Hand-over after the visit to a maker of pressed body panels and bent tubes.

They trim edges and pierce holes on two shifts. A flat-bed cutter can't follow their curved parts. They want a robotic fibre laser cutter carried by a gantry, so that trucks can bring fixtures in below it. They also resell it, so plan on 120 machines a year. It is a middle-priced machine.

**Work**
- Nozzle pointing down, cut anywhere in 2000 by 1600 mm under the middle of the gantry, 650 to 750 mm above the floor. On curved parts the beam must be turned square to the surface.
- Parts lie up to 8 mm high or low. The nozzle must follow at up to 150 mm/s.
- Focus adjustable by 6 mm either way.
- Payload at the tool flange 25 kg; flange to ISO 9409-1-50-4-M6.
- Repeatability ±0.1 mm.

**Site**
- At least 3 m clear between the legs, feet included. No more than 5.2 m long and 3.4 m high.
- No more than 2 t in all. The fitters have a fork truck and no crane.
- Smoke, spatter and metal dust.
- The cell builder must be able to limit the arm's turn about the vertical mechanically.

**Given connections**
- 3 kW laser, 1080 nm, with a 7 mm fibre and a water-cooled QBH plug. The fibre may not bend tighter than 200 mm radius.
- Nitrogen at 20 bar at the head; cooling water at 4 bar, 2 l/min.
- 400 V three-phase. Laser source, chiller, gas panel and controller stand on the floor beside the machine.

We build machines, with our own plate, welding and machining shop. We have no gear grinder, and there is no budget for large permanent moulds.

**Design reasoning**

**What the cutting area asks of the arm**

The far corner of the area is √(1000² + 800²) = 1281 mm from its centre. The parts are curved, so the nozzle needs six axes. The worst static load is 25 kg on a stretched arm.

**1. One fixed arm, hung from the middle**

An arm on a pedestal beside the area, 400 mm from its edge, faces a corner 2236 mm away and blocks one truck lane. A carriage along the beam adds a rail, a cable chain and another source of error, for reach that nobody asked for. So the arm hangs upside down at mid-span.

The nozzle is 340 mm ahead of the wrist centre. At the corner, with the nozzle 650 mm above the floor, the wrist is 866 mm out from J2 and 1375 mm below it, which is 1625 mm away. An upper arm of 860 mm and a forearm of 905 mm, set 245 mm off the elbow axis, give 1798 mm. The rest is for tilting the nozzle.

**2. A closed beam, because the arm twists it**

- Columns are 300 mm square tube at 4000 mm centres. The beam is a welded box, 320 by 300 mm with 12 mm walls.
- With 300 kg at mid-span it sags about 0.09 mm (FL³/48EI, I = 2.0 × 10⁸ mm⁴).
- The arm's tilting moment of up to 2450 N m twists it about 0.0001 rad. The same plates with one seam left open would have about 1/460 of the torsional stiffness, so an open section loses.
- Two diaphragms stand in line with the mount gussets. Seats and mount plate are machined after welding, so weld distortion doesn't reach the joints.

**3. Drives: what gravity takes and what each axis gives**

I estimate 36 kg for the upper arm, 31 for the elbow with its drives, 17 for forearm and wrist housing, and 4 for the wrist. The payload's centre is 150 mm ahead of the flange.

- **J1:** the axis is vertical, so it only accelerates. Motor and gearing could give 14.3 × 126 × 0.8 = 1440 N m; the reducer limits this to 980.
- **J2:** needs about 1280 N m stretched out; gives 14.3 × 125.2 × 0.8 = 1430. That saves a balancer.
- **J3:** needs about 470 N m; gives 600.
- **J4 and J5:** 25 × 9.81 × 0.265 = 65 N m, plus about 2 for the wrist; they give 70 and 68.
- **J6:** gives 33 N m. Bracket, slide and head, 9 kg in all, need 9 even 100 mm off the axis.

J1 to J3 have cycloidal reducers, J4 to J6 strain wave units. The J1 bearing sees about 1360 N m of static tilt against 2450, and J4's about 300 against 580. The controller limits acceleration at full reach to stay within both.

**4. Keep the wrist short**

A J6 motor behind the flange would add its own 120 mm. J5 would then carry 25 × 9.81 × 0.385 = 94 N m, which is too much. So both wrist motors lie across the housing and drive by belts; J6 goes on through a cross shaft and mitre gears. The price is that J6 turns when J5 does, which the controller corrects.

**5. Motor leads inside, fibre outside**

J1 is hollow, with a 52 mm liner for the leads. J4 has a 30 mm sleeve: the second 17 mm wrist plug passes beside the first 11 mm lead. The fibre can't go this way, as a bend of 200 mm radius doesn't fit in an elbow barrel 190 mm long. Fibre, gas, water and head leads therefore hang outside as one pack, gripped at beam, turret, elbow and head. This also keeps water out of the arm.

**6. Ends of travel**

J2 and J3 have steel lugs that meet polyurethane buffers 2° past their ranges. At peak torque J2's lug takes 4000 / 0.138 = 29 kN. J1's stop block slides 36 mm each way, so J1 makes its full turn and stops at ±182°. A fixed block would cost about 21°. The J1 ring has 24 threaded seats, so the cell builder can set dogs in 15° steps.

**7. Height, focus and gas in the head**

A short slide carries the head, so the whole arm needn't follow each ripple. Its screw has 4 mm lead: 3000 rpm gives 200 mm/s over a 20 mm stroke. The focusing lens slides with its cell from −9 to +7 mm and is clamped by two screws. A 6 mm cover glass in a drawer takes spatter and gas pressure. The nozzle is the gap sensor's electrode, insulated by a ceramic ring.

**Making 120 a year**

- **Base and turret:** ductile iron, sand cast. The base stands still and the turret turns close to its own axis, so stiffness comes before weight.
- **Upper arm, elbow, forearm, wrist housing and body:** A356-T6, sand cast on cores. Permanent moulds don't pay at this volume. Each needs draft, machining stock and openings for its core.
- **Portal:** S235 tube and plate, sawn, laser or flame cut, and welded.
- **Head and slide:** mostly 6061, milled or turned, then anodised.
- **Spur gears:** 16MnCr5, hobbed and case-hardened. A gear shop grinds the flanks.
- **Belt covers:** PC-ABS, moulded; one shape serves both sides, so a single tool makes 240 a year. It is the only mould that I buy.
- **Bought:** motors with brakes and absolute encoders, reducers, mitre gears, belts, bearings, seals, rail, ball screw, optics and connectors.

**Assembly and service**

1. Weld and machine the portal, stand the columns up by swivel eyes in their caps, anchor each to the floor before its hook is let go, take the eyes out, and dowel and bolt the beam on.
2. Build the J1 drive into the turret and add the base.
3. Fit the J2 drive as a cartridge, then the upper arm, then the elbow with J3 and J4.
4. Add the forearm, thread the leads, plug those of J5 and J6 into the wrist housing, then add housing and wrist. Set the mitre gears with shims and tension the belts.
5. Grease the joints, fill the wrist with oil and close the covers.
6. Lift the arm by its fork pockets and bolt it up with four M16.
7. Fit bracket, slide and head, connect the pack, centre the beam and calibrate.

The J2, J3 and J4 motors come out through round covers. The encoder battery comes out on its own cover with the controller still connected.

**Check against the brief**

- **Area and height:** met by reach, 1625 of 1798 mm at the worst corner. Over the centre the arm reaches back under itself, with J2 at up to about −62° of its −105°. With J1 beyond +120° that pose is barred (see below), so there the head must come in sideways; whether it then reaches every point has to be worked out.
- **Beam square to curved parts:** six axes allow it. With head and pack fitted, J5 is kept within ±110° and J4 and J6 within ±180°; each part's path is to be tested.
- **Payload 25 kg:** not shown, even with its centre near the flange axis and within 150 mm of the face. There J5 needs about 67 of its 68 N m and J4 67 of 70, on estimated weights and losses. These must be worked out; an axis that falls short needs a stronger motor.
- **Following:** met, ±10 mm at 200 mm/s.
- **Focus:** met on the scale, −9 to +7 mm. With both 6 mm glasses its zero lies an estimated 0.3 mm below the nozzle's tip. That leaves 6.7 mm above the tip, and a focal length 1% too long takes 1.25 of it at the focusing lens or about 1.6 at the collimating lens, so the tolerance to order the lenses to is still to be settled.
- **Tool flange:** met, four M6 on a 50 mm circle, 31.5 mm pilot, 6 mm dowel.
- **Repeatability:** to be tested.
- **Fibre radius 200 mm:** missed near the centre. Within 400 mm of J1's axis the front span tightens to an estimated 185 to 200 mm. That span must be longer; by how much has to be worked out, and the larger loop may then touch the arm.
- **Clear width:** met, 3300 mm between foot plates. But behind the beam the pack hangs down to an estimated 1.4 m above the floor, so trucks come in from the front, and the installation drawing, not made yet, must call for a fixed fence that keeps them out at the back.
- **Length and height:** met, 4700 and 3000 mm.
- **Mass:** met by estimate: columns 570 kg, beam plates 485, other portal steel about 420 and arm 250 make 1725; I plan for 1.75 t.
- **Fork truck:** met for the arm, with two pockets on its base; missed for the beam. It could slide off bare forks, so it needs bolt-on pockets that lock to the forks. Their place and lock have to be worked out, as the arm's own pockets come to 45 mm under the beam. A column could slide off too, and must also be turned upright. So its cap has two M20 threads, 200 mm apart, for swivel eyes, and it hangs by a two-leg sling from a hook locked to the forks. A welded column weighs about 405 kg; eyes, sling and hook must come with the machine, each rated for at least 500, and have yet to go on the parts list. Raising the columns is to be tested.
- **Limiting J1:** missed at full speed, for want of buffers that absorb a crash. The threaded seats are there; the dogs are left to the cell builder, and their strength is to be tested.
- **Laser, QBH plug and 400 V:** the bought optics, fibre socket and arm motors match them; heating at 3 kW is to be tested.
- **Nitrogen:** to be tested. For 20 bar at the nozzle the gas panel gives 23, and with the nozzle blocked the glass sees all of it. Fused silica breaks at about 50 MPa and should carry no more than a quarter of that. A 4 mm glass would carry about 1.19 × 2.3 × (12/4)² = 25 MPa, so the drawer has a 6 mm glass: 1.19 × 2.3 × (12/6)² = 10.9 MPa. With the 2.4 mm seal it leaves a 3.5 mm shoulder in the 11.9 mm drawer. The collimator has the same glass, so that no thinner one gets into the drawer.
- **Water:** to be tested.
- **Two shifts, smoke and dust:** to be tested. Joints are sealed and J1 to J3 can be regreased.
- **Price:** not costed; this must be done before release.

Other weak spots: the hard stops don't absorb a crash at full speed. Nor is it shown that they bear peak torque: J2's 29 kN puts 40 MPa on its 36 by 20 mm buffer, so buffers, lug seats and screws need a strength calculation. People rely on them, so J1 to J3, dogs included, need buffers sized for the arm's energy at full load and speed, which may cost some travel; J1 must still serve the area behind the beam. Three changes must be in the model before release, and it has none of them yet: the longer fibre span, the beam's fork pockets and these buffers. With the elbow swung back past −30° at J2, J1 is held to −180° to +120°, clear of the hanging pack. Long beam edges are ground by hand.

design.py (build123d, millimetres) builds the pieces and their assembly, and ends with product, the parts list, where each made piece names the folder of its shop programs. Its other words: bodies: what moves as one, the first standing still; joins: how the copies of a body hold; joints: a tree, each at 0 in the pose drawn; stops: copies that meet at the end of a range; couples: gears, screws, belts and cables; followers: pushed along until they touch; cables: drawn only; order: each copy with the way it comes from, and how far; show: about six seconds of the product at work; stands: false if it is held, hung or bolted down; mounted: what a wall, door or bench holds; pushed: stays until it is moved on; carries: the load of its use; yearly: how many are made in a year; spec: the ratings, loads, sizes and flows of such a product; drives: what moves each axis; tools: tool points with their payload; tolerances: datums, sizes and fits that matter, by piece. Part 1 of 6:

FILE: design.py
"""Inverted six-axis fibre laser cutting robot on a fixed two-column portal."""

import math
from bisect import bisect
from collections import namedtuple
from functools import cache
from itertools import accumulate

from build123d import *


def facing(way, x=0, y=0, z=0):
    """A face through x, y, z that looks along an axis; on upright faces its own y points up."""
    out, right = {"+Z": ((0, 0, 1), (1, 0, 0)), "-Z": ((0, 0, -1), (1, 0, 0)), "+X": ((1, 0, 0), (0, 1, 0)),
                  "-X": ((-1, 0, 0), (0, -1, 0)), "+Y": ((0, 1, 0), (-1, 0, 0)), "-Y": ((0, -1, 0), (1, 0, 0))}[way]
    return Plane((x, y, z), x_dir=right, z_dir=out)


def ring_of(count, circle, start=None):
    """Points on a bolt circle, which straddle the axes unless a first angle is given."""
    turns = [math.radians((180 / count if start is None else start) + 360 * k / count) for k in range(count)]
    return [(circle / 2 * math.cos(t), circle / 2 * math.sin(t)) for t in turns]


def grid_of(xs, ys):
    return [(x, y) for x in xs for y in ys]


def both(size):
    return (-size, size)


def heading(start, end):
    """The direction from one point to another, in degrees from x."""
    return math.degrees(math.atan2(end[1] - start[1], end[0] - start[0]))


# ---------------------------------------------------------------- standards
Thread = namedtuple("Thread", "pitch clearance counterbore head head_h key")  # ISO 261, ISO 273, ISO 4762
M = {3: Thread(0.5, 3.4, 6.5, 5.5, 3, 2.5), 4: Thread(0.7, 4.5, 8, 7, 4, 3), 5: Thread(0.8, 5.5, 10, 8.5, 5, 4),
     6: Thread(1, 6.6, 11, 10, 6, 5), 8: Thread(1.25, 9, 15, 13, 8, 6), 10: Thread(1.5, 11, 18, 16, 10, 8),
     12: Thread(1.75, 13.5, 20, 18, 12, 10), 16: Thread(2, 17.5, 26, 24, 16, 14), 20: Thread(2.5, 22, 33, 30, 20, 17)}
BUTTON_HEAD = {3: (5.7, 1.65, 2), 4: (7.6, 2.2, 2.5), 5: (9.5, 2.75, 3)}  # ISO 7380: head, height, key
KEY = {14: (5, 2), 19: (6, 2.5), 22: (6, 2.5), 30: (4, 1.5)}  # DIN 6885, by shaft: width, height over the shaft
KEYWAY_ROOM = 0.3
CENTRE = [(0, 0)]
FIT, WIDE_FIT = 0.04, 0.15  # taken off a spigot that slides into its seat: bored, or too large for that and milled
WRIST_GRIP, SHAFT_GRIP = 0.02, 0.01  # taken off the seats of the bearings' outer rings, M7
LEAD = 0.5  # lead-in chamfer
BREAK = 0.3  # chamfer on cut edges that a hand meets; those that neither mill nor tumbler takes are drawn with it, and ground or brushed by hand
PILOT = 3  # depth of the seat that centres a link on a reducer's output
STOCK = 3  # machining stock on castings
RIDGE = STOCK + 3  # the most that it grows to, at the parting
DRAFT, MOULD_DRAFT = 2, 1
MARK, MARK_DEPTH = 3, 3  # zero marks: a pair of pin holes at each joint, which the mastering gauge brings into line
CORD, SQUEEZED, GROOVE = 2, 1.6, 2.6  # O-rings: the cord, and the depth and width of its groove
PILOT_CORD, PILOT_SQUEEZED, PILOT_GROOVE = 1.5, 1.15, 2  # those round the motors' pilots

# ---------------------------------------------------------------- portal
HEIGHT = 3000
SPAN = 4000
COLUMN, COLUMN_WALL, COLUMN_CORNER = 300, 12, 14
FOOT, FOOT_T = 700, 20
ANCHORS = grid_of(both(290), both(170)) + grid_of(both(170), both(290))  # for M24 floor anchors
ANCHOR_HOLE = 28
LEVELLERS = grid_of(both(290), both(290))  # M20 levelling screws, taken out after grouting
# The controller's lead comes up the right column, and the head's pack of fibre, hoses and leads up the left one. Both enter by a grommet in the column's back,
# run along the beam, and leave by a slot in its rear web: the lead for the socket under it, the pack for its clamp on that web
DUCT, DUCT_SLOT, TRIM = 100, (240, 100), 4
ENTRY, ENTRY_Z = 50, 400  # the lead is drawn in from above, its free end first
WEB_SLOTS, HAND_HOLES = grid_of((0, -1200), (40,)), grid_of(both(SPAN / 2), (0,))
GUSSET_T, GUSSET_NOSE = 20, 8
FOOT_GUSSET = (165, 170)
BEAM_W, BEAM_H, BEAM_WALL = 320, 300, 12
BEAM_L = SPAN + BEAM_W
BEAM_INSIDE = (BEAM_W - 2 * BEAM_WALL, BEAM_H - 2 * BEAM_WALL)
DIAPHRAGM_T, SNIPE = 10, 20
CAP_L, CAP_T, SEAT_T = 500, 35, 25
CAP_BOLTS = grid_of(both(205), (-120, -45, 45, 120))
CAP_DOWELS = grid_of(both(205), (0,))
CAP_DOWEL, CAP_SINK = 16, 21
CAP_EYES = grid_of(both(100), (0,))  # for M20 swivel eyes, which turn a column upright and are taken out before the beam goes on
MOUNT_L, MOUNT_W, MOUNT_T = 420, 500, 25
MOUNT_GUSSET = ((MOUNT_W - BEAM_W) / 2, 290)
FIBRE, PACK, PACK_BEND = 7, 28, 200  # the fibre, the sleeve of the pack, and the fibre's least radius
PACK_CLAMP, PACK_CLAMP_SCREWS, PACK_CLAMP_SINK = (86, 30, 66), grid_of(both(33), (0,)), 12  # DIN 3015-1, group 6
WEB_CLAMP_AT, WEB_CLAMP_TURN = (-880, -80), 30  # the pack hangs from here, far outside the sweep of turret, hub and harness
MOUNT_GUSSET_X = (MOUNT_L - GUSSET_T) / 2
DIAPHRAGMS = [side * x for side in both(1) for x in (MOUNT_GUSSET_X, 1000, (SPAN - COLUMN) / 2)]
BEAM_Z = HEIGHT - BEAM_H
MOUNT_Z = BEAM_Z - MOUNT_T
CAP_Z = BEAM_Z - SEAT_T - CAP_T
COLUMN_L = CAP_Z - FOOT_T

# ---------------------------------------------------------------- axes of the arm, which points along -y
J1_DROP = 230  # mount to the turret's top face
J2_DROP, J2_OFFSET = 230, 75
UPPER_ARM = 860
J4_OFFSET = 245
FOREARM = 905  # J3 to the wrist centre
FLANGE = 115  # wrist centre to the tool flange
J1 = Vector(0, 0, MOUNT_Z - J1_DROP)
J2 = J1 + Vector(0, -J2_OFFSET, -J2_DROP)
J3 = J2 + Vector(0, 0, -UPPER_ARM)
WRIST = J3 + Vector(0, -FOREARM, -J4_OFFSET)
TOOL = WRIST + Vector(0, -FLANGE, 0)


# ---------------------------------------------------------------- bought drives
# Their sizes are those of their class, to be checked against the supplier's drawings
class Motor(namedtuple("Motor", "name size flange stator brake encoder encoder_d pilot pilot_h circle screw shaft reach end_screw lead plug grams")):
    """An AC servo with brake and encoder. Its flange lies on z = 0, its shaft points to +z and its socket to +y."""
    holes = property(lambda m: ring_of(4, m.circle))
    socket = property(lambda m: Vector(0, m.size / 2, -m.stator - m.brake - m.encoder / 2))
    plug_d = property(lambda m: m.plug + 3)
    plug_l = property(lambda m: m.plug + 9)


class Reducer(namedtuple("Reducer", "name outer spigot spigot_h flange collar height nose output bore case_circle case_screw case_count out_circle out_screw out_count out_ring dowel grams")):
    """A reducer with its output bearing. The back of its flange lies on z = 0, and its output face on z = height, which is nose beyond its case."""
    case_holes = property(lambda r: ring_of(r.case_count, r.case_circle))
    out_holes = property(lambda r: ring_of(r.out_count, r.out_circle))
    dowel_at = property(lambda r: [(0, -r.out_circle / 2)])
    thread = property(lambda r: 2 * r.out_screw + 2)
    case_ring = property(lambda r: r.spigot + 1)


MOTOR_130 = Motor("AC servo motor 130 mm, 400 V 3 kW 14.3 N m, to 4500 rpm, shaft seal, 24 V brake, 17-bit absolute encoder", 130, 12, 130, 50, 35, 86, 110, 5, 145, 8, 22, 55, 8, 15, 20, 12000)
MOTOR_100 = Motor("AC servo motor 100 mm, 400 V 2 kW 6.4 N m, to 6000 rpm, shaft seal, 24 V brake, 17-bit absolute encoder", 100, 10, 130, 42, 28, 70, 95, 3, 115, 8, 19, 55, 6, 13, 16, 6900)
MOTOR_60 = Motor("AC servo motor 60 mm, 400 V 400 W 1.27 N m, to 6500 rpm, shaft seal, 24 V brake, 17-bit absolute encoder", 60, 7, 70, 30, 20, 44, 50, 3, 70, 4, 14, 30, 0, 11, 14, 1600)
MOTOR_40 = Motor("AC servo motor 40 mm, 48 V 100 W 0.32 N m, to 3000 rpm, 24 V brake, 17-bit absolute encoder", 40, 6, 52, 28, 20, 30, 30, 3, 46, 3, 8, 25, 0, 9, 12, 650)
J1_UNIT = Reducer("hollow cycloidal reducer 100C, 36.75:1, 980 N m", 250, 199, 10, 40, 210, 68, 6, 176, 70, 233, 10, 12, 142, 12, 12, 112, 10, 19500)
J2_UNIT = Reducer("cycloidal reducer 160N, 125.21:1, 1600 N m", 238, 202, 14, 44, 202, 90, 24, 179, 48, 222, 10, 12, 142, 12, 12, 56, 8, 22100)
J3_UNIT = Reducer("cycloidal reducer 60N, 121:1, 600 N m", 183, 146, 10, 34, 151, 60, 6, 130, 40, 167, 8, 12, 104, 8, 12, 48, 6, 8900)
J4_UNIT = Reducer("hollow strain wave reducer size 32, 50:1, crossed roller bearing", 142, 114, 6, 16, 120, 46, 6, 110, 37, 132, 5, 12, 92, 6, 8, 45, 6, 3600)
J5_UNIT = Reducer("sealed high-torque strain wave reducer size 25, 80:1, 82 N m, 178 N m peak, crossed roller bearing", 110, 86, 2, 15, 90, 35, 6, 76, 0, 101, 4, 8, 48, 6, 8, 60, 4, 1500)
J6_UNIT = Reducer("hollow strain wave reducer size 20, 50:1, crossed roller bearing", 94, 72, 5, 12, 76, 40, 6, 70, 23, 85, 4, 8, 60, 4, 8, 31, 4, 1300)
RATIO = {"J1": 36.75, "J2": 125.21, "J3": 121, "J4": 50, "J5": 80, "J6": 50}
DOWEL_DEPTH = 1.25  # in diameters, in each of the two pieces
DOWEL_SLOT = 1  # a dowel that only sets the angle lies in a slot, so much longer than wide, which points at the other dowel or at the pilot
PLUG_THREAD, PLUG_PITCH = 6, 1  # a motor's angled plug is held by the thread of its coupling ring
LEAD_CLAMP, LEAD_CLAMP_OFFSET, MOTOR_EYE_Z, MOTOR_EYE_THREAD = 15, 18, -110, 11  # the J2 lead is clamped at the thread for its motor's lifting eye

# Spur stages of J1 and J4 (drop: from the reducer's seat to the wheel; hub, hub_l: of the pinion)
# They run at up to 14 m/s, so their flanks are ground after hardening, to ISO 1328 grade 6
Stage = namedtuple("Stage", "module wheel pinion width drop bore circle screw hub hub_l set_screw motor_drop")
J1_STAGE = Stage(2, 96, 28, 18, 33, 80, 96, 6, 40, 22, (5, 6), 95)
J4_STAGE = Stage(1.5, 50, 30, 12, 18, 44, 54, 4, 30, 11, (4, 5), 47)
BACKLASH = 0.06
PINION_OVER = 1  # the pinion is wider than its wheel by this at each end
J1_CENTRES, J4_CENTRES = (s.module * (s.wheel + s.pinion) / 2 for s in (J1_STAGE, J4_STAGE))

# Cable sleeves and their lip seals. Track and lead-in are to DIN 3760: hardened, plunge ground, and tapered down to the diameter tip
Sleeve = namedtuple("Sleeve", "outer inner length collar collar_h seat press seal seal_w tip")
J1_SLEEVE = Sleeve(65, 58, 172, 74, 5, 22, 0.07, 85, 10, 61)
J4_SLEEVE = Sleeve(35, 30, 115, 42, 3, 17, 0.05, 47, 7, 32)
SEAL_RAMP = 20
LINER, LINER_BORE, LINER_COLLAR, LINER_MOUTH = 57.4, 52, 6, 2  # keeps the leads off the steel of J1's sleeve

# Round covers over the hubs and the motors; the J2, J3 and J4 motors come out through their windows
Cover = namedtuple("Cover", "outer circle window pad")
LARGE_COVER, SMALL_COVER = Cover(196, 184, 172, 208), Cover(164, 152, 140, 176)
COVER_T, COVER_PLAY, COVER_THREAD = 3, 0.6, 9
COVER_SCREWS = {cover: ring_of(6, cover.circle, 0) for cover in (LARGE_COVER, SMALL_COVER)}

# ---------------------------------------------------------------- base, from the middle of its mounting face
BASE, BASE_T, BASE_CORNER = 376, 25, 30
BASE_H = J1_DROP - J1_UNIT.height + PILOT
BASE_TOP_R, BASE_NOSE_R, BASE_WALL, BASE_FLOOR = 162, 134, 13, 140
BASE_SEAT = 170
BASE_BOLTS = grid_of(both(158), both(158))
BASE_DOWELS = [(-170, -105), (170, 105)]
BASE_DOWEL, BASE_SPOT, BASE_GRIP = 12, 32, 24
PAD_X, PAD_W, PAD_H = 200, 140, 126
BOX_Y, BOX_W, BOX_H = 200, 200, 140
POCKET_W, POCKET_H, POCKET_WALL, POCKET_CORNER, POCKET_L, POCKET_DROP = 200, 100, 5, 10, 400, 70
POCKET_SCREWS = grid_of(both(42), both(25))
POCKET_ACCESS = 20
PANEL, PANEL_T, PANEL_DROP = (172, 124), 4, 72  # connector plate
PANEL_WINDOW = (140, 94, 12)
PANEL_SCREWS = grid_of(both(79), both(54))
PLUG, PLUG_FLANGE, PLUG_AT = (112, 35), (140, 43), (0, 20)  # cut-out and flange of a heavy-duty panel socket, size 24B
PLUG_SCREWS = grid_of(both(65), both(16))
OUTLET, OUTLET_THREAD, OUTLET_DROP, OUTLET_R, OUTLET_WAY = 10, 16, 151, 51, 6  # J1's air and old grease leave above the reducer
EARTH_AT, FLOOR_THREAD = (-35, 35), 11  # the earth screw on the floor
POSTS, POST, POST_L, POST_THREAD = grid_of(both(62), (0,)), 8, 36, 10  # the clamp that relieves the socket stands on the connector plate, and comes out with it
BASE_CLAMP, BASE_CLAMP_WALL, BASE_CLAMP_T, BASE_CLAMP_LUGS = 43, 4.5, 12, (136, 12)
BATTERY_BOARD, BATTERY_AT, BATTERY_PLUG_X = (92, 30), (0, -26), 32
BATTERY_WINDOW, BATTERY_COVER, BATTERY_COVER_SCREWS = (96, 34, 2), (122, 44, 4), grid_of(both(55), (0,))  # the cell comes out on its cover, with the socket left plugged in
CELL_AT, CELL_PEGS, CELL_PEG = (18, 4), [(-2.75, -6), (-49.25, 6)], 2.6  # AA holder
BATTERY_SCREWS = grid_of(both(41), both(10))
BOARD_T, STANDOFF = 1.6, 10

# Hard stop of J1: a horn on a ring, which all of the reducer's screws hold, meets the finger of a block under the connector box. The block slides aside,
# so that J1 makes its whole turn, and stops it 2 degrees past each end. A cell that restricts J1 screws its dogs under the ring, at any 15 degrees
J1_RING, J1_RING_T, HORN_W, HORN_R, DOG_SEATS = 296, 10, 40, 172, ring_of(24, 276)
STOP_Y, STOP_BLOCK, STOP_FINGER, STOP_TRAVEL, STOP_PLAY = 161, (50, 30, 16), (20, 20, 34), 36, 0.4
STOP_WAY = (STOP_BLOCK[0] + 2 * STOP_TRAVEL, STOP_BLOCK[1], 6.5)
STOP_BOSS, STOP_BOSS_Y = (152, 96), 148
STOP_PLATE, STOP_PLATE_T, STOP_PLATE_SINK, STOP_PLATE_THREAD, STOP_PLATE_SCREWS = (140, 60), 12, 6.5, 14, grid_of((-45, 0, 45), both(22))

# ---------------------------------------------------------------- turret, from the middle of its top face
# Rows: place along the loft, width from and to, height from and to, fullness, widest line.
TURRET_END, TURRET_FACE, TURRET_BOSS, TURRET_FLAT = -215, 56, 246, 43.5
TURRET_ROWS = [(x, y0, y1, z0, z1, (n, 2.4), -J2_DROP) for x, y0, y1, z0, z1, n in (
    (TURRET_END + 2, -215, 33, -372, -99, 4), (-150, -219, 35, -377, -94, 4), (-100, -223, 37, -380, -66, 3.4),
    (-50, -226, 39, -383, -42, 3), (0, -229, 41, -386, -34, 3), (50, -225, 38, -382, -44, 3))]
TURRET_ROOM = [(x, y0, y1, z0, z1, (n, 2.4), -J2_DROP) for x, y0, y1, z0, z1, n in (
    (TURRET_END + 16, -204, 23, -361, -111, 4), (-140, -209, 25, -367, -104, 4), (-60, -214, 28, -372, -84, 3.2), (26, -217, 29, -374, -82, 3))]
TURRET_NECK = [(0, STOCK + 4), (134, STOCK), (138, -34), (122, -70), (52, -96), (50, -175), (0, -190)]
LOBE, LOBE_CORNER, LOBE_TOP = 142, 16, -12  # seat of the J1 motor
GEAR_FLOOR, SEAL_BORE, PINION_ROOM, PINION_TOP, J1_MOTOR_SEAT = 60, 72, 66, 29, 20
TURRET_EXIT, TURRET_EXIT_AT = 62, (-122, 36, -151)  # the harness leaves here
BUSH_BORE, BUSH_L, BUSH_GRIP, BUSH_WAYS = 56, 28, 12, ((-7, 30), (17, MOTOR_130.lead))  # its split grommet grips the bundle and the J1 lead: height and bore of each
GREASE_PORT, GREASE_DROP, GREASE_R, GREASE_THREAD = 8, 48, 136, 22  # grease goes into J1 at the nipple and rises through the reducer; the plug opposite drains it
NIPPLE_SPOT, NIPPLE_SINK = 16, 10
TURRET_KEEL, TURRET_KEEL_WALL, KEEL_TURN, HOLDER_SPOT = (-140, -92, -376), 11, 135, 22  # seat of the pack's holder, which leads it forward and past the upper arm

Adapter = namedtuple("Adapter", "outer height seat pilot pilot_h")
J2_ADAPTER, J3_ADAPTER = Adapter(252, 54, 20, 180, 18), Adapter(206, 44, 22, 146, 9)
CASE_THREAD, J2_THREAD, VENT = 18, 22, 6

# Hard stops of J2 and J3: just past each end of the range, a lug that is let into the upper arm meets a buffer on the horn of a ring, which all of the reducer's screws hold.
# They bear the drives' peak torque, and back up the controller's limits; buffers are renewed after a crash
RANGE = {"J1": both(180), "J2": (-105, 155), "J3": (-160, 86), "J4": both(200), "J5": both(150), "J6": both(455)}
STOP_T, STOP_STEP, OVERTRAVEL = 20, 8, 2
LUG, LUG_PLAY, LUG_SINK, LUG_SCREWS = (46, 36, 29), 0.2, 17, grid_of(both(10), (0,))
LUG_POCKET, LUG_DEPTH, LUG_PAD, LUG_BOSS, LUG_BACKING = (LUG[0], 50, 6.5), 5, 80, 56, 23
BUFFER, BUFFER_SCREW, BUFFER_SINK, BUFFER_THREAD = (LUG[1], STOP_T, 16), 5, 11, 11


class Stop(namedtuple("Stop", "unit limits")):
    """limits and radius: the lug's way on the reducer's face."""
    radius = property(lambda s: s.unit.outer / 2 + 1 + LUG[1] / 2)


J2_STOP = Stop(J2_UNIT, [-90 - angle for angle in RANGE["J2"]])
J3_STOP = Stop(J3_UNIT, [90 + angle for angle in RANGE["J3"]])

# ---------------------------------------------------------------- upper arm, from J2
ARM_IN, ARM_OUT, ARM_WALL, ARM_FLOOR, HUB_RIM = 145, 225, 9, 17, 17
ARM_MID = (ARM_IN + ARM_OUT) / 2
# Round J2, a solid ring ties the hub's floor to both walls. The arm's hollow begins at the ring's shoulders, which lean with the arm, and its core leaves by a way through the ring
HUB_RING, HUB_SHOULDER, HUB_LEAN, HUB_BLEND, HUB_WAY, HUB_CLAMP_THREAD = 240, 80, 14, 6, 90, 15
ARM_ROWS = [(s, y0, y1, -39, 39, 5, 0) for s, y0, y1 in (
    (-115, -115, 115), (0, -115, 118), (150, -68, 146), (300, -22, 174), (430, -10, 182),
    (570, -20, 168), (720, -56, 130), (UPPER_ARM, -101, 101), (UPPER_ARM + 101, -101, 101))]
ARM_ENDS = dict(start=(112, "z"), end=(98, "z"))
CLAMP_PADS = [(130, -40), (141, -105), (146, -690), (132, -755)]  # y and z of the seats for the harness clamps
CLAMP_PAD, CLAMP_BORE, CLAMP_OFFSET, CLAMP_W, CLAMP_T, CLAMP_WALL = 24, 32, 28, 15, 3, 24
EARTH_PAD = (162, -200)  # a bare seat like theirs, for the arm's earth screw
BEAD_W, BEAD_IN, BEAD_ROOT, BEAD_TOPS = 26, 4, 20, (28, 40, 40, 40, 28)  # the bead along the back edge of the outer face, which dies out at both ends
BEAD_ROWS = [(s, y1 - BEAD_IN - BEAD_W, y1 - BEAD_IN, BEAD_ROOT - 10, top, 3, BEAD_ROOT) for (s, _, y1, *_), top in zip(ARM_ROWS[2:], BEAD_TOPS)]
WASHER = {6: (6.4, 12, 1.6), 8: (8.4, 16, 1.6), 12: (13, 24, 2.5)}  # ISO 7089, hardened

# ---------------------------------------------------------------- elbow, from J3
ELBOW_END, ELBOW_FACE, ELBOW_WALL, ELBOW_RIM = -172, 66, 9, 28
ELBOW_SLANT = 49  # the neck runs forward and down
ELBOW_ROWS = [(-106, -106, 106, -168, 60, 4, 0), (0, -107, 107, -168, 60, 4, 0), (75, -124, 80, -162, 60, 4, 0),
              (150, -140, 42, -134, 62, 3.6, 0), (220, -134, 38, -100, 66, 3.2, 0), (290, -96, 42, -72, 62, 3, 0), (330, -62, 44, -56, 54, 3, 0)]
ELBOW_WINDOW, ELBOW_WINDOW_AT = (150, 54), 140  # slot in the front of the neck
ELBOW_CLAMP_AT, ELBOW_CLAMP_TURN, ELBOW_CLAMP_THREAD = (-232, -105), -72, 11  # holds the harness before it enters the slot
BARREL, BARREL_FRONT, BARREL_BACK, BARREL_ROUND, BARREL_BORE = 228, -295, -105, 32, 196
BARREL_COVER_DROP = 20  # toward the J4 motor
CASE_T, CASE_SINK, CASE_SCREWS = 12, 6.5, ring_of(8, 211)  # J4 gear case
CASE_FLOOR, J4_PINION_TOP, J4_MOTOR_THREAD, CASE_PORT_Z = 37, 15, 6.5, -7
BRACKET_W, BRACKET_T, BRACKET_FOOT, BRACKET_LEG, BRACKET_TAB, BRACKET_BEND = 46, 6, 93, 76, 102, 65  # guides the fibre
BRACKET_SCREWS = grid_of(both(13), (102,))
BRACKET_EYE_AT, BRACKET_NOSE, BRACKET_R = 79, 16, 6
HOLDER, HOLDER_L, HOLDER_STUD, HOLDER_RISE, HOLDER_TILT = 40, 36, 8, 37, 35  # holders on locked ball studs grip the pack at turret and elbow, so that each span keeps its length
J4_FACE = J3 + Vector(0, BARREL_FRONT - CASE_T, -J4_OFFSET)

# ---------------------------------------------------------------- forearm, from the middle of its rear face
FOREARM_GAP, FOREARM_L, FOREARM_WALL = 10, 333, 7
FOREARM_ROWS = [(-RIDGE, -84, 84, -84, 84, 2.4, 0), (70, -83, 83, -84, 84, 3, 0), (200, -83, 83, -83, 83, 4, 0), (FOREARM_L + RIDGE, -84, 84, -83, 83, 4, 0)]
SKIRT, SKIRT_DEPTH = 146, J4_UNIT.height - FOREARM_GAP - PILOT  # hides the J4 reducer
FOREARM_FLOOR, FOREARM_RIM, FOREARM_BORE, FOREARM_SPOT = SKIRT_DEPTH + PILOT + J4_SLEEVE.seat, 22, 120, 22
WRIST_SCREWS, WRIST_DOWEL, WRIST_DOWEL_AT = grid_of(both(74), (-30, 0, 30)), 6, [(0, 70)]
FOREARM_AT = J4_FACE + Vector(0, -FOREARM_GAP, 0)

# ---------------------------------------------------------------- wrist, from its centre
HOUSING_BACK = FOREARM_AT.Y - FOREARM_L - WRIST.Y
HOUSING_FLANGE, HOUSING_FLANGE_T, HOUSING_CORNER, HOUSING_SPIGOT, HOUSING_MOUTH = 160, 12, 40, 5, 94
GLAND_PLATE, GLAND_PLATE_T, GLAND_SCREWS = 118, 4, ring_of(4, 106, 0)  # closes the mouth, and carries the sockets at which the leads of J5 and J6 part
BULKHEAD, BULKHEAD_PITCH, BULKHEAD_L, BULKHEAD_H, BULKHEADS = 20, 1.5, 12, 6, [(-13, 29), (13, -29)]
WRIST_PLUG_L = 36
SIDE, CHEEK, CHEEK_R, HOUSING_H, HOUSING_WALL = 66, 53, 64, 160, 8
FORK_ROOT, FORK_HOLE, SHOULDER_Y, SHOULDER_R = 124, 36, 130, 40
BELT_CENTRES, BELT_ANGLE, BELT_W, BELT_T = 185, 12.5, 9, 2  # HTD 470-5M
MOTOR_Y, MOTOR_Z = BELT_CENTRES * math.cos(math.radians(BELT_ANGLE)), BELT_CENTRES * math.sin(math.radians(BELT_ANGLE))
MOTOR_WINDOW = (72, 64, 6.5)
PLUG_WINDOW, PLUG_WINDOW_AT = (60, 48, 6.5), (200, -36)  # the other side's motor is plugged in through it
PLATE, PLATE_T, PLATE_SLOT, PLATE_SCREWS = (100, 60), 4, 8, [(-41, -18), (-41, 18), (41, 0)]  # slotted to tension the belt
PULLEY_X, PULLEY_D, PULLEY_TEETH, PULLEY_W, PULLEY_L, PULLEY_HUB = 84, 30.7, 20, 12, 18, 28
PULLEY_BACK = PULLEY_X + PULLEY_W - PULLEY_L  # of the three pulleys whose hubs point inward
BELT_COVER_H, BELT_COVER_DOME, BELT_COVER_WALL, BELT_COVER_BACK, BELT_COVER_GRIP = 37, 4, 3, 236, 13
BELT_COVER_ROUND, BELT_COVER_DISC, BELT_COVER_BLEND = 14, 96, 2
BELT_COVER_SCREWS = [(228, -2), (118, 62), (118, -62), (48, 54), (48, -54)]
HUB, HUB_X, HUB_BORE, HUB_FLOOR, HUB_TAIL, HUB_TAIL_D, J6_SEAT = 98, 48, 66, 30, 52, 44, 57
FILL_PLUG, FILL_THREAD, OIL_LEVEL_R = 10, 14, 50  # the mitre gears and J6 run in oil: it is filled and drained at the tail, and vented at the level plug
HUB_SPOT, HUB_SINK = 13, 8  # the J5 output screws go in from the gear room
SHAFT_SEAL, SHAFT_SEAL_TIP = (20, 26, 4), 17.7  # lead-in to DIN 3760
TRUNNION_SCREWS = ring_of(8, 81)
TRUNNION_NOSE, TRUNNION_FLANGE, TRUNNION_FLANGE_T, TRUNNION_L, TRUNNION_PILOT = 40, 89, 3.5, 28, 7
WRIST_BEARING, SHAFT_BEARING = (70, 90, 10), (15, 28, 7)  # 6814, 6902
RETAINER = (85, J5_UNIT.outer, 2)
MITRE_MODULE, MITRE_TEETH, MITRE_FACE, MITRE_BACK, MITRE_HUB, MITRE_TOE, MITRE_SPIRAL = 2, 30, 10, 40, 42, 22, 35
MITRE_LEAD = 320  # the spiral teeth turn into mesh as a screw of about this lead
SHAFT, SHAFT_COLLAR, SHAFT_END, SHAFT_KEY, SHAFT_KEYS = 14, SHAFT_SEAL[0], 97, 12, (33, 85)
SHIM = (19, 1)  # the inner one is chosen to set the mitre gears' backlash
ISO_PILOT, ISO_HOLES, ISO_DOWEL, ISO_DOWEL_AT = 31.5, ring_of(4, 50), 6, [(0, 25)]  # ISO 9409-1-50-4-M6
TOOL_FLANGE, TOOL_FLANGE_T, TOOL_FLANGE_SINK, ISO_DEPTH = 76, FLANGE - J6_SEAT - J6_UNIT.height, 9, 7

# ---------------------------------------------------------------- head bracket and height slide, from the tool flange; f is the way forward
NOSE, NOSE_T, NOSE_SPIGOT, NOSE_BORE, NOSE_SINK = 100, 22, 4, 22, 10
SLIDE_W, SLIDE_F, SLIDE_DEPTH, SLIDE_LOW, SLIDE_HIGH = 72, 105, 66, -111, 162
SLIDE_WALL, SLIDE_BACK, SLIDE_END, SLIDE_CORNER, SLIDE_COVER_T = 7, 12, 6, 6.5, 1.5
CHEEK_T, CHEEK_TOP, CHEEK_EYE, CHEEK_EYE_F = 6, 105, 46, 58
NOSE_SCREWS = (-26, 0, 26)
CHEEK_SCREWS = (-90, -30, 30, 90)
TOOL_DOWEL, NOSE_DOWELS, CHEEK_DOWELS, CARRIAGE_DOWELS, HEAD_DOWELS = 4, both(13), both(60), grid_of((0,), both(24)), grid_of(both(42), (0,))  # a pair at each joint from flange to head
SLIDE_COVER_SCREWS = grid_of(both(32.5), (-90, -10, 70, 140))
STROKE = 20
RAIL, RAIL_Z, RAIL_HOLES, RAIL_SINK = (24, 80, 8.5), -65, grid_of((0,), both(20)), 5.5  # wide miniature rail, size 12, tapped from below
BLOCK, BLOCK_HOLES = (40, 60, 14), grid_of(both(14), both(14))  # its long block
CARRIAGE, CARRIAGE_SINK = (44, 60, 44), 12.5
CARRIAGE_Z = SLIDE_LOW + SLIDE_END + STROKE / 2 + CARRIAGE[1] / 2
CARRIAGE_SCREWS = grid_of(both(15), both(24))
SCREW_RISE, SCREW_D, SCREW_LEAD, SCREW_END = 32, 10, 4, 8  # ball screw, over the slide's floor
NUT_D, NUT_L, NUT_FLANGE, NUT_COLLAR, NUT_SCREWS = 18, 24, 4, 4, grid_of((0,), both(13))
SUPPORT, SUPPORT_FOOT, SUPPORT_SCREWS = (54, 20, 46), 20, both(21)
SUPPORT_Z = CARRIAGE_Z + CARRIAGE[1] / 2 + NUT_FLANGE + NUT_COLLAR + STROKE / 2
COUPLING, COUPLING_Z, COUPLING_SCREWS = (20, 25), 12, grid_of((7,), (4.5, 20.5))
MOUNT_BLOCK, MOUNT_BLOCK_Z, MOUNT_BLOCK_SCREWS, MOUNT_BLOCK_SINK = (56, 12, 52), 52, both(23.5), 22
SLIDE_ENTRY, SLIDE_ENTRY_GRIP, SLIDE_PLUG_NECK = 19, 0.5, 19  # the plug leaves by the side, clear of the wrist; the grommet's bore is under the plug's size by its grip
SLIDE_WINDOW, WIPER_W, WIPER_T = (CARRIAGE[0] + 2, CARRIAGE[1] + STROKE + 2), (6, 5), 3  # a felt frame round the cover's window wipes the head plate
HEAD_PLATE, HEAD_PLATE_T = (100, CARRIAGE[1] + 2 * (STROKE + 1 + WIPER_W[1])), 10  # covers window and felt at both ends of the stroke
FLOOR_F = SLIDE_F + SLIDE_BACK
HEAD_PLATE_F = FLOOR_F + BLOCK[2] + CARRIAGE[2]

# ---------------------------------------------------------------- cutting head, from the nozzle's tip
TIP_DROP = 190
HEAD_W, HEAD_D, HEAD_LOW, HEAD_HIGH, HEAD_TOP, HEAD_L = 66, 80, 100, 210, 295, 380
HEAD_EDGE, EAR_T = 3, 10
HEAD_HOLES, HEAD_HOLES_Z = grid_of(both(42), both(30)), 139.3  # 84 x 60, the lower pair 109.3 over the tip
BEAM_BORE, LENS, LENS_T = 26, 30, 6
RING, RING_PITCH, RING_H, RING_RUNOUT = 32, 1.5, 8, 4.5
FOCUS = (-9, 7)  # the focusing lens slides in its cell, and two screws clamp it
CELL, CELL_L, CELL_LOW, CELL_SEAT = 38, 40, 110, 19
FOCUS_Z, FOCUS_SCREWS, FOCUS_SLOT, SLIDER, SLIDER_T, SLIDER_SINK = 139, grid_of((0,), both(5)), 5, (16, 56), 2, 1.5
GASKET, GASKET_T, GASKET_SEAT = (12, 38, 3), 3, 2  # closed-cell foam round the slot, which the slider covers at every focus
TICK, TICK_DEPTH, TICK_FROM, TICKS = 1, 0.3, 10, {step: 3 if step else 6 for step in range(-8, 7, 2)}
GLASS, GLASS_T, GLASS_PLAY = 28, 6, 0.4
KEEPER, KEEPER_LIP, KEEPER_T, KEEPER_LIP_T, KEEPER_PRESS = 32, 31, 2.4, 0.8, 0.3  # the drawer's seal snaps in behind a lip, and holds the glass
# The collimating lens floats in its cell between two screws and two spring plungers, which move the focus 1.2 each way in the nozzle
FLOAT, FLOAT_L, FLOAT_SEAT, FLOAT_BORE, CENTRING_Z, CENTRING_SCREW, PLUNGER = 1, 36, 30, 22, 228, (5, 16), (6, 16, 1.5)
FLOAT_PLAY, FLOAT_BAND = 0.15, 0.05  # the cell's end play, and what its length and the depth of its room may each be off
COLLIMATOR_SCREWS, COLLIMATOR_SINK = grid_of(both(25), both(26)), 25
COLLIMATOR_RING = 41  # O-ring in the joint with the head's body
SOCKET_SCREWS = ring_of(4, 57, 0)
WATER_AT, COLLIMATOR_WATER_AT, GAS_Z = (19, 187), (17, 258), 80  # y and z of the cooling passages
WATER, GAS, PORT_THREAD = 8, 8, 7  # tubes, and the threads of their elbows; 2 l/min of water lose about 1 bar in them
HOSE_CLAMP_D, HOSE_CLAMP_AT = 16, (4, 278)
QBH, QBH_L, QBH_NOSE, QBH_WATER = 24, 50, (7, 44), 38  # the fibre's water-cooled plug
STAY_W, STAY_T, STAY_LOW, STAY_HIGH, STAY_SCREWS, STAY_THREAD = 36, 6, 240, 515, grid_of(both(10), (248, 282)), 9.5  # holds the pack's clamp in line with that plug
SENSOR_POCKET, SENSOR_Z, SENSOR_COVER_T = (50, 72, 18), 155, 2
SENSOR_BOARD, SENSOR_SCREWS, SPACER = (46, 66), grid_of(both(18), both(28)), 3
SENSOR_COVER, SENSOR_COVER_SCREWS = (56, 92), grid_of(both(20), both(41))
SENSOR_SOCKETS, SENSOR_ENTRY_Y, SENSOR_PLUG_X = ((8, 0), (8, -18)), -30, -8  # thread and height of the sockets for the lead and the coax
COAX, COAX_BUSH_H = 5, 5  # the coax's socket sits in an insulating bush
WINDOW_W, WINDOW_LOW, WINDOW_BORE, WINDOW_SINK = HEAD_W, 72, 24, 6
WINDOW_SCREWS, WINDOW_LEAD = grid_of(both(27.5), both(18)), 0.8
DRAWER_W, DRAWER_T, DRAWER_BACK, DRAWER_BAR, DRAWER_PLAY, DRAWER_SCREWS = 46, 12, 24.5, (62, 5), 0.1, grid_of(both(27), (0,))
DRAWER_RING = 40  # O-ring in the drawer's top, which shuts the lens chamber
CONE_FLANGE, CONE_FLANGE_T, CONE_TOP, CONE_NECK, CONE_LOW, CONE_BORE, CONE_SPIGOT = 56, 9, 40, 32, 26, 16, 2
CONE_SCREWS = grid_of(both(12), both(21))
INSULATOR_T, INSULATOR_BORE, CONE_BUSH, CONE_BUSH_COLLAR = 4, 20, 4.5, (7, 1.5)  # the cone is the sensor's driven screen: a disc and four bushes insulate it from the head
CONE_THROAT, CONE_THROAT_L, CONTACT, CONTACT_L, CONTACT_AT = 12, 8, 3.5, 14, [(-11.25, 0)]  # the sensor's wire runs down a channel of its own to a sprung pin
CONTACT_PRESS = 0.08  # the pin's PTFE sleeve is larger than its seat by this
CERAMIC_PIN, CERAMIC_PINS = 2, grid_of((0,), both(11))
NUT_THREAD, NOZZLE_NUT, NOZZLE_NUT_Z = 30, 35, (17, 35)
CERAMIC, CERAMIC_NECK, CERAMIC_Z = 26, 19, (14, 20)
NOZZLE, NOZZLE_THREAD, NOZZLE_BORE, FINE = 16, 11, 2, 1
TIP = TOOL + Vector(0, -HEAD_PLATE_F - HEAD_PLATE_T - HEAD_D / 2, -TIP_DROP)


# ================================================================ features
ON_TOP = (Align.CENTER, Align.CENTER, Align.MIN)
BELOW = (Align.CENTER, Align.CENTER, Align.MAX)


def chamfered(profile):
    """A turned profile of (diameter, z) or (diameter, z, chamfer), as (radius, z) with its chamfers drawn."""
    corners, points = [Vector(p[0] / 2, p[1]) for p in profile], []
    for k, (corner, given) in enumerate(zip(corners, profile)):
        ways = [corners[k - 1] - corner, corners[(k + 1) % len(corners)] - corner]
        points += [corner + way.normalized() * given[2] for way in ways] if len(given) > 2 else [corner]
    return [(p.X, p.Y) for p in points]


def half_section(profile):
    """The face that a turned profile is revolved from, about z."""
    return Face(Wire.make_polygon([(r, 0, z) for r, z in chamfered(profile)]))


def sink(face, profile, at):
    with Locations(*[face * Pos(x, y) for x, y in at]):
        add(Solid.revolve(half_section(profile), 360, Axis.Z), mode=Mode.SUBTRACT)


def bore(face, d, depth, at=CENTRE, lead=0):
    """Flat-bottomed holes into a face, with a lead-in chamfer if asked."""
    sink(face, [(0, 0), *([(d + 2 * lead, 0), (d, -lead)] if lead else [(d, 0)]), (d, -depth), (0, -depth)], at)


def clear(face, m, depth, at, sunk=0):
    """Clearance holes for screws of size m, counterbored if their heads are sunk."""
    mouth = [(M[m].counterbore, 0), (M[m].counterbore, -sunk), (M[m].clearance, -sunk)] if sunk else [(M[m].clearance, 0)]
    sink(face, [(0, 0), *mouth, (M[m].clearance, -depth), (0, -depth)], at)


def tapped(face, m, depth, at):
    """Blind threads, drilled three pitches deeper."""
    core, drilled = m - M[m].pitch, depth + 3 * M[m].pitch
    sink(face, [(0, 0), (m, 0), (m, -depth), (core, -depth), (core, -drilled), (0, -drilled - 0.18 * core)], at)


def doweled(face, d, at):
    """Blind reamed holes, drilled a little deeper."""
    depth, drill = DOWEL_DEPTH * d + 1, d - 0.2
    sink(face, [(0, 0), (d, 0), (d, -depth), (drill, -depth), (drill, -depth - 1), (0, -depth - 1 - 0.18 * drill)], at)


def dowel_slot(face, d, at, through=0, turn=90):
    """Slots as wide as their dowels: blind or through that thickness, and along the face's y unless they are turned."""
    with BuildSketch(face, mode=Mode.PRIVATE) as slots, Locations(*at):
        SlotOverall(d + DOWEL_SLOT, d, rotation=turn)
    extrude(slots.sketch, amount=-(through or DOWEL_DEPTH * d + 1), mode=Mode.SUBTRACT)


def cover_seat(face, cover, depth):
    """A window, the recess that takes its cover flush, and the cover's threads."""
    bore(face, cover.outer + COVER_PLAY, COVER_T)
    bore(face, cover.window, depth)
    tapped(face.offset(-COVER_T), 4, COVER_THREAD, COVER_SCREWS[cover])


def motor_seat(face, motor, depth):
    """The seat of a motor's pilot, and the groove of the O-ring round it."""
    groove = motor.pilot + 2 * PILOT_GROOVE
    sink(face, [(0, 0), (groove, 0), (groove, -PILOT_SQUEEZED), (motor.pilot, -PILOT_SQUEEZED, 0.3), (motor.pilot, -depth), (0, -depth)], CENTRE)


def port(face, m, thread, depth):
    """A drilled way with a thread in its mouth."""
    core = m - M[m].pitch
    sink(face, [(0, 0), (m, 0), (m, -thread), (core, -thread), (core, -depth), (0, -depth - 0.3 * core)], CENTRE)


def zero_marks(*faces):
    for face in faces:
        sink(face, [(0, STOCK), (MARK, STOCK), (MARK, -MARK_DEPTH), (0, -MARK_DEPTH - 0.3 * MARK)], CENTRE)


def faced(face, width, height=None, stock=12):
    """Takes the casting's stock off a round or an oblong face."""
    with Locations(face):
        if height:
            Box(width, height, stock, align=ON_TOP, mode=Mode.SUBTRACT)
        else:
            Cylinder(width / 2, stock, align=ON_TOP, mode=Mode.SUBTRACT)


def blend(shape, radius):
    """Adds a shape to a casting, with a fillet where the two meet."""
    add(shape)
    fillet(edges(Select.NEW), radius)


def boss(face, d, depth, proud=STOCK):
    """A cast boss with its stock and draft, d across at the face, reaching back by depth."""
    slope = math.tan(math.radians(DRAFT))
    return Solid.make_cone(d / 2 + depth * slope, d / 2 - proud * slope, depth + proud, face.offset(-depth))


def ridged(body, face, width):
    """A cast end that lies along the pull, with its stock rising to a ridge on the parting for draft."""
    half = width / 2 + 4
    rise = half * math.tan(math.radians(1.3))
    with BuildPart() as end:
        add(body)
        with BuildSketch(Plane(face.origin, x_dir=face.x_dir, z_dir=-face.y_dir)):
            Polygon((-half, STOCK), (0, STOCK + rise), (half, STOCK), (half, 2 * RIDGE), (-half, 2 * RIDGE), align=None)
        extrude(amount=half, both=True, mode=Mode.SUBTRACT)
    return end.part


def core_print(face, d, depth, length=45):
    """The sand that keeps a bore of finished size d open, from depth behind the face out into the mould."""
    return boss(face, d - 2 * STOCK - 2 * depth * math.tan(math.radians(DRAFT)), depth, length)


def involute_teeth(module, teeth):
    """The outline of a 20 degree spur gear, with a tooth on +x."""
    pitch, angle = module * teeth / 2, math.radians(20)
    base, tip, root = pitch * math.cos(angle), pitch + module, pitch - 1.25 * module
    roll = lambda r: math.tan(math.acos(min(base / r, 1))) - math.acos(min(base / r, 1))
    half = lambda r: math.pi / 2 / teeth - BACKLASH / 2 / pitch + roll(pitch) - roll(r)
    radii = [root + (tip - root) * k / 6 for k in range(7)]
    spot = lambda r, t: Vector(r * math.cos(t), r * math.sin(t))
    edges = []
    for k in range(teeth):
        mid, step = 2 * math.pi * k / teeth, 2 * math.pi / teeth
        up, down = [spot(r, mid - half(r)) for r in radii], [spot(r, mid + half(r)) for r in radii[::-1]]
        edges += [Edge.make_spline(up), Edge.make_three_point_arc(up[-1], spot(tip, mid), down[0]), Edge.make_spline(down),
                  Edge.make_three_point_arc(down[-1], spot(root, mid + step / 2), spot(root, mid + step - half(root)))]
    return Face(Wire(edges))


def keyway(shaft, low, high):
    """A hub's keyway, toward +x."""
    width, over = KEY[shaft]
    with Locations((0, 0, low)):
        Box(shaft / 2 + over + KEYWAY_ROOM, width, high - low, align=(Align.MIN, Align.CENTER, Align.MIN), mode=Mode.SUBTRACT)


def fitted_key(shaft, low, high):
    """The key that comes in a bought shaft, toward +x."""
    width, over = KEY[shaft]
    with BuildSketch(facing("+X", shaft / 2 + over, 0, (low + high) / 2)) as key:
        SlotOverall(high - low, width, rotation=90)
    extrude(key.sketch, -over - 1)


# ================================================================ lofted bodies
def section(x, y0, y1, z0, z1, n, mid, slope):
    """The outline across X at x: y0 to y1 wide at height mid, z0 to z1 high. n: 2 an ellipse, 6 nearly square. Both halves lean in from mid by slope."""
    y, half, edges = (y0 + y1) / 2, (y1 - y0) / 2, []
    for high, power in zip((z1 - mid, z0 - mid), n):
        lean = min(slope * abs(high), 0.6 * half)
        turns = [k * math.pi / 400 for k in range(401)]
        rise = [abs(math.sin(t)) ** (2 / power) if 0 < k < 400 else 0 for k, t in enumerate(turns)]
        fine = [(x, y + (half - lean * r) * math.copysign(abs(math.cos(t)) ** (2 / power), math.cos(t)), mid + high * r) for t, r in zip(turns, rise)]
        run = [0, *accumulate(math.dist(a, b) for a, b in zip(fine, fine[1:]))]
        spots = [(bisect(run, s := run[-1] * k / 12) - 1, s) for k in range(1, 12)]
        between = [Vector(fine[i]) + (Vector(fine[i + 1]) - Vector(fine[i])) * ((s - run[i]) / (run[i + 1] - run[i])) for i, s in spots]
        ways = [Vector(0, -lean, way * high).normalized() * (run[-1] / 12) for way in (1, -1)]
        edges.append(Edge.make_spline([Vector(fine[0]), *between, Vector(fine[-1])], ways, parameters=list(range(13)), scale=False))
    return Wire(edges)


def rounded(row, depth, how):
    """Rows that close an end over depth: as a barrel about "z", or "flat" with an edge of that radius."""
    x, y0, y1, z0, z1, n, mid = row
    y, out = (y0 + y1) / 2, []
    for f in (0.12, 0.2, 0.3, 0.4, 0.5, 0.6, 0.7, 0.8, 0.87, 0.93, 0.97, 0.99, 1):
        fy, fz = (f, 1 - (1 - f) ** 4 * 1.3) if how == "z" else (1, 1)
        edge = abs(depth) * (1 - f) * (how == "flat")
        out.append((x + depth * (1 - math.sqrt(1 - f * f)), y + (y0 - y) * fy + edge, y + (y1 - y) * fy - edge, mid + (z0 - mid) * fz + edge, mid + (z1 - mid) * fz - edge, n, mid))
    return out

def even(rows):
    """Rows at even steps, on curves that pass through the given ones and never overshoot them."""
    flat = [(*r[:5], *(r[5] if isinstance(r[5], tuple) else (r[5], r[5])), r[6]) for r in rows]
    steps = [math.hypot(b[0] - a[0], max(abs(v - u) for u, v in zip(a[1:5], b[1:5]))) for a, b in zip(flat, flat[1:])]
    rates = [[(v - u) / h for u, v in zip(a, b)] for a, b, h in zip(flat, flat[1:], steps)]
    slopes = [rates[0], *([2 * p * q / (p + q) if p * q > 0 else 0 for p, q in zip(a, b)] for a, b in zip(rates, rates[1:])), rates[-1]]
    out, count = [], min(max(round(sum(steps) / 15), 20), 48)
    for i in range(count):
        s, k = i * sum(steps) / (count - 1), 0
        while k < len(steps) - 1 and s > steps[k]:
            s, k = s - steps[k], k + 1
        t, h = s / steps[k], steps[k]
        r = [(1 + 2 * t) * (1 - t) ** 2 * a + t * (1 - t) ** 2 * h * p + t * t * (3 - 2 * t) * b + t * t * (t - 1) * h * q for a, b, p, q in zip(flat[k], flat[k + 1], slopes[k], slopes[k + 1])]
        out.append((*r[:5], (r[5], r[6]), r[7]))
    return out


def lofted(rows, at, wall=0, start=None, end=None, draft=DRAFT):
    """A smooth solid through rows along the X of the plane at, or with wall the room inside it. start, end: (depth, how) closes that end."""
    if wall:
        slope = lambda k, i: (rows[min(k + 1, len(rows) - 1)][i] - rows[max(k - 1, 0)][i]) / (rows[min(k + 1, len(rows) - 1)][0] - rows[max(k - 1, 0)][0])
        rows = [(r[0], *(r[i] + wall * math.hypot(1, slope(k, i)) * (1 if i % 2 else -1) for i in range(1, 5)), *r[5:]) for k, r in enumerate(rows)]
    for way, how in ((1, start), (-1, end)):
        if how:
            first, *rest = rows[::way]
            rows = (rounded((first[0] + way * wall, *first[1:]), way * (how[0] - wall), how[1]) + rest)[::way]
    rows = even(rows)
    near = [(rows[max(k - 1, 0)], rows[min(k + 1, len(rows) - 1)]) for k in range(len(rows))]
    steep = [min(math.hypot(1, max(abs(b[1] - a[1]), abs(b[2] - a[2])) / (b[0] - a[0])), 4) for a, b in near]
    return Solid.make_loft([at * section(*r, math.tan(math.radians(draft)) * s) for r, s in zip(rows, steep)])


# ================================================================ portal
COLUMN_BACK = facing("+Y", 0, COLUMN / 2, ENTRY_Z)
HAND_HOLE_SCREWS = [(x + a, y + b) for x, y in HAND_HOLES for a, b in COVER_SCREWS[SMALL_COVER]]
WEB_CLAMP_THREADS = [tuple((Pos(WEB_CLAMP_AT) * Rot(0, 0, WEB_CLAMP_TURN) * Pos(at)).position)[:2] for at in PACK_CLAMP_SCREWS]


def make_column():
    with BuildPart() as column:
        with BuildSketch():
            RectangleRounded(COLUMN, COLUMN, COLUMN_CORNER)
            RectangleRounded(COLUMN - 2 * COLUMN_WALL, COLUMN - 2 * COLUMN_WALL, COLUMN_CORNER - COLUMN_WALL, mode=Mode.SUBTRACT)
        extrude(amount=COLUMN_L)
        bore(COLUMN_BACK, ENTRY, COLUMN_WALL)
    return column.part


def make_foot_plate():
    top = facing("+Z", z=FOOT_T)
    with BuildPart() as plate:
        with BuildSketch():
            RectangleRounded(FOOT, FOOT, 5)
        extrude(amount=FOOT_T)
        bore(top, DUCT, FOOT_T)
        bore(top, ANCHOR_HOLE, FOOT_T, ANCHORS)
        bore(top, 20, FOOT_T, LEVELLERS)
    return plate.part


def gusset(length, height):
    with BuildPart() as rib:
        with BuildSketch():
            Polygon((0, 0), (length, 0), (length, GUSSET_NOSE), (GUSSET_NOSE, height), (0, height), align=None)
        extrude(amount=GUSSET_T)
    return rib.part


def make_foot_gusset():
    return gusset(*FOOT_GUSSET)


def make_mount_gusset():
    return gusset(*MOUNT_GUSSET)


def make_cap_plate():
    top, under = facing("+Z", z=CAP_T), facing("-Z")
    with BuildPart() as cap:
        Box(CAP_L, BEAM_W, CAP_T, align=ON_TOP)
        chamfer(cap.edges(), BREAK)
        bore(top, DUCT, CAP_T)
        clear(under, 20, CAP_T, CAP_BOLTS, CAP_SINK)
        bore(top, 20, CAP_T, CAP_EYES, lead=BREAK)  # M20
        doweled(top, CAP_DOWEL, CAP_DOWELS)
    return cap.part


def make_seat_plate():
    top = facing("+Z", z=SEAT_T)
    with BuildPart() as seat:
        Box(CAP_L, BEAM_W, SEAT_T, align=ON_TOP)
        chamfer(seat.edges(), BREAK)
        bore(top, DUCT, SEAT_T)
        bore(top, 20, SEAT_T, CAP_BOLTS, lead=BREAK)  # M20
        bore(top, CAP_DOWEL, SEAT_T, CAP_DOWELS[1:])  # beyond the beam's end
        dowel_slot(facing("-Z"), CAP_DOWEL, CAP_DOWELS[:1], turn=0)
    return seat.part


def make_mount_plate():
    top, under = facing("+Z", z=MOUNT_T), facing("-Z")
    hole, slot = [(x, -y) for x, y in BASE_DOWELS]
    with BuildPart() as mount:
        Box(MOUNT_L, MOUNT_W, MOUNT_T, align=ON_TOP)
        chamfer(mount.edges(), BREAK)
        bore(top, DUCT, MOUNT_T)  # its rim is welded to the beam
        bore(top, 16, MOUNT_T, BASE_BOLTS)  # M16
        doweled(under, BASE_DOWEL, [hole])
        dowel_slot(under, BASE_DOWEL, [slot], turn=heading(hole, slot))
    return mount.part


def make_beam_web():
    with BuildPart() as web:
        Box(BEAM_L, BEAM_H, BEAM_WALL, align=ON_TOP)
        chamfer(web.edges().filter_by(Axis.Z, reverse=True), BREAK)
    return web.part


def make_rear_web():
    top = facing("+Z", z=BEAM_WALL)
    with BuildPart() as web:
        add(make_beam_web())
        with BuildSketch(), Locations(*WEB_SLOTS):
            SlotOverall(*DUCT_SLOT)
        extrude(amount=BEAM_WALL, mode=Mode.SUBTRACT)
        bore(top, SMALL_COVER.window, BEAM_WALL, HAND_HOLES)
        bore(top, 4, BEAM_WALL, HAND_HOLE_SCREWS)  # M4
        bore(top, 6, BEAM_WALL, WEB_CLAMP_THREADS)  # M6
    return web.part


def make_beam_top():
    with BuildPart() as flange:
        Box(BEAM_L, BEAM_INSIDE[0], BEAM_WALL, align=ON_TOP)
        chamfer(flange.edges().filter_by(Axis.Y).group_by(Axis.Z)[-1], BREAK)
    return flange.part


def make_beam_bottom():
    with BuildPart() as flange:
        Box(BEAM_L, BEAM_INSIDE[0], BEAM_WALL, align=ON_TOP)
        bore(facing("+Z", z=BEAM_WALL), DUCT, BEAM_WALL, grid_of(both(SPAN / 2), (0,)))
    return flange.part


def make_diaphragm():
    with BuildPart() as diaphragm:
        with BuildSketch() as plate:
            Rectangle(*BEAM_INSIDE)
            chamfer(plate.vertices(), SNIPE)
            Circle(DUCT / 2, mode=Mode.SUBTRACT)
        extrude(amount=DIAPHRAGM_T)
    return diaphragm.part


def make_beam_end():
    with BuildPart() as end:
        Box(*BEAM_INSIDE, DIAPHRAGM_T, align=ON_TOP)
    return end.part


# ================================================================ castings: each has its blank, its core and its machined features
BASE_TOP, BASE_NOSE = facing("+Z"), facing("-Z", z=-BASE_H)
BASE_UNDER = facing("-Z", z=-BASE_GRIP)
BASE_PADS = [facing("+X", PAD_X, 0, -POCKET_DROP), facing("-X", -PAD_X, 0, -POCKET_DROP)]
BASE_REAR = facing("+Y", 0, BOX_Y, -PANEL_DROP)
BASE_STOP = facing("-Z", 0, STOP_Y, -BASE_H)
BASE_OUTLET, BASE_MARK = facing("-X", -BASE_NOSE_R - 4, 0, -OUTLET_DROP), facing("-Y", 0, -BASE_NOSE_R - 2, 6 - BASE_H)
OUTLET_AT, OUTLET_L = [(-OUTLET_R, 0)], BASE_NOSE_R + 4 - OUTLET_R + OUTLET_WAY / 2


@cache
def base_blank():
    top, draft = Plane.XY.offset(STOCK), 1.5
    lean = 2 + BOX_H * math.tan(math.radians(draft))
    with BuildPart() as base:
        with BuildSketch(top):
            RectangleRounded(BASE, BASE, BASE_CORNER)
        extrude(amount=-BASE_T - STOCK - 1, taper=DRAFT)
        with Locations(top):
            Cone(BASE_NOSE_R, BASE_TOP_R, BASE_H + 2 * STOCK, align=BELOW)
        with BuildSketch(top):  # pads for the fork pockets
            RectangleRounded(2 * (PAD_X + lean), PAD_W, 14)
        extrude(amount=-PAD_H - STOCK, taper=draft)
        with BuildSketch(top), Locations((0, (BOX_Y + lean) / 2)):  # connector box
            RectangleRounded(BOX_W, BOX_Y + lean, 14)
        extrude(amount=-BOX_H - STOCK, taper=draft)
        flank = base.faces().filter_by(GeomType.CONE).sort_by(SortBy.AREA)[-1]
        fillet(flank.edges().filter_by(lambda e: e.center().Z > -BASE_H and e.geom_type != GeomType.LINE), 8)
        with BuildSketch(Plane.XY.offset(-BOX_H)), Locations((0, STOP_BOSS_Y)):  # boss for the stop of J1
            RectangleRounded(*STOP_BOSS, 10)
        extrude(amount=BOX_H - BASE_H - STOCK, taper=DRAFT)
        fillet(base.edges(Select.NEW).filter_by(lambda e: e.center().Z > -BASE_H), 3)
    return base.part


@cache
def base_core():
    top = Plane.XY.offset(STOCK)
    with BuildPart() as core:
        with Locations(top):
            Cone(BASE_NOSE_R - BASE_WALL + 4, BASE_TOP_R - BASE_WALL, BASE_FLOOR, align=BELOW)
        fillet(core.edges().sort_by(Axis.Z)[0], 5)
        for width, length, y, height in ((2 * (PAD_X - 22), PAD_W - 2 * BASE_WALL, 0, PAD_H), (BOX_W - 2 * BASE_WALL, BOX_Y - 14, (BOX_Y - 14) / 2, BOX_H)):
            with BuildPart() as bay:
                with BuildSketch(top), Locations((0, y)):
                    RectangleRounded(width, length, 14)
                extrude(amount=BASE_WALL - height - STOCK, taper=DRAFT)
                fillet(bay.edges().group_by(Axis.Z)[0], 4)
        add(boss(top, 2 * (BASE_TOP_R - BASE_WALL) - 2, 0, 45))
    return core.part


def make_base():
    floor = BASE_TOP.offset(-BASE_FLOOR)
    with BuildPart() as base:
        add(base_blank())
        add(base_core(), mode=Mode.SUBTRACT)
        for face in (BASE_TOP, BASE_NOSE, *BASE_PADS, BASE_REAR):
            faced(face, 2 * BASE)
        faced(floor, BASE_SEAT)
        bore(floor, J1_SLEEVE.outer, BASE_H - BASE_FLOOR, lead=LEAD)
        clear(floor, J1_UNIT.out_screw, BASE_H - BASE_FLOOR, J1_UNIT.out_holes)
        tapped(floor, 6, FLOOR_THREAD, [EARTH_AT])
        clear(BASE_TOP, 16, BASE_T + STOCK, BASE_BOLTS)
        doweled(BASE_TOP, BASE_DOWEL, BASE_DOWELS)
        bore(BASE_UNDER.offset(STOCK), BASE_SPOT, STOCK, BASE_BOLTS)
        bore(BASE_NOSE, J1_UNIT.output, PILOT, lead=LEAD)
        dowel_slot(BASE_NOSE.offset(-PILOT), J1_UNIT.dowel, [(x, -y) for x, y in J1_UNIT.dowel_at])
        bore(BASE_NOSE, OUTLET_WAY, BASE_H - OUTLET_DROP, OUTLET_AT)
        port(BASE_OUTLET, OUTLET, OUTLET_THREAD, OUTLET_L)
        with BuildSketch(BASE_STOP):
            RectangleRounded(*STOP_WAY)
        extrude(amount=-STOP_BLOCK[2], mode=Mode.SUBTRACT)
        tapped(BASE_STOP, 6, STOP_PLATE_THREAD, STOP_PLATE_SCREWS)
        zero_marks(BASE_MARK)
        for pad in BASE_PADS:
            tapped(pad, 10, 17.5, POCKET_SCREWS)
        with BuildSketch(BASE_REAR):
            RectangleRounded(*PANEL_WINDOW)
        extrude(amount=-24, mode=Mode.SUBTRACT)
        tapped(BASE_REAR, 5, 9, PANEL_SCREWS)
    return base.part


TURRET_TOP = facing("+Z")
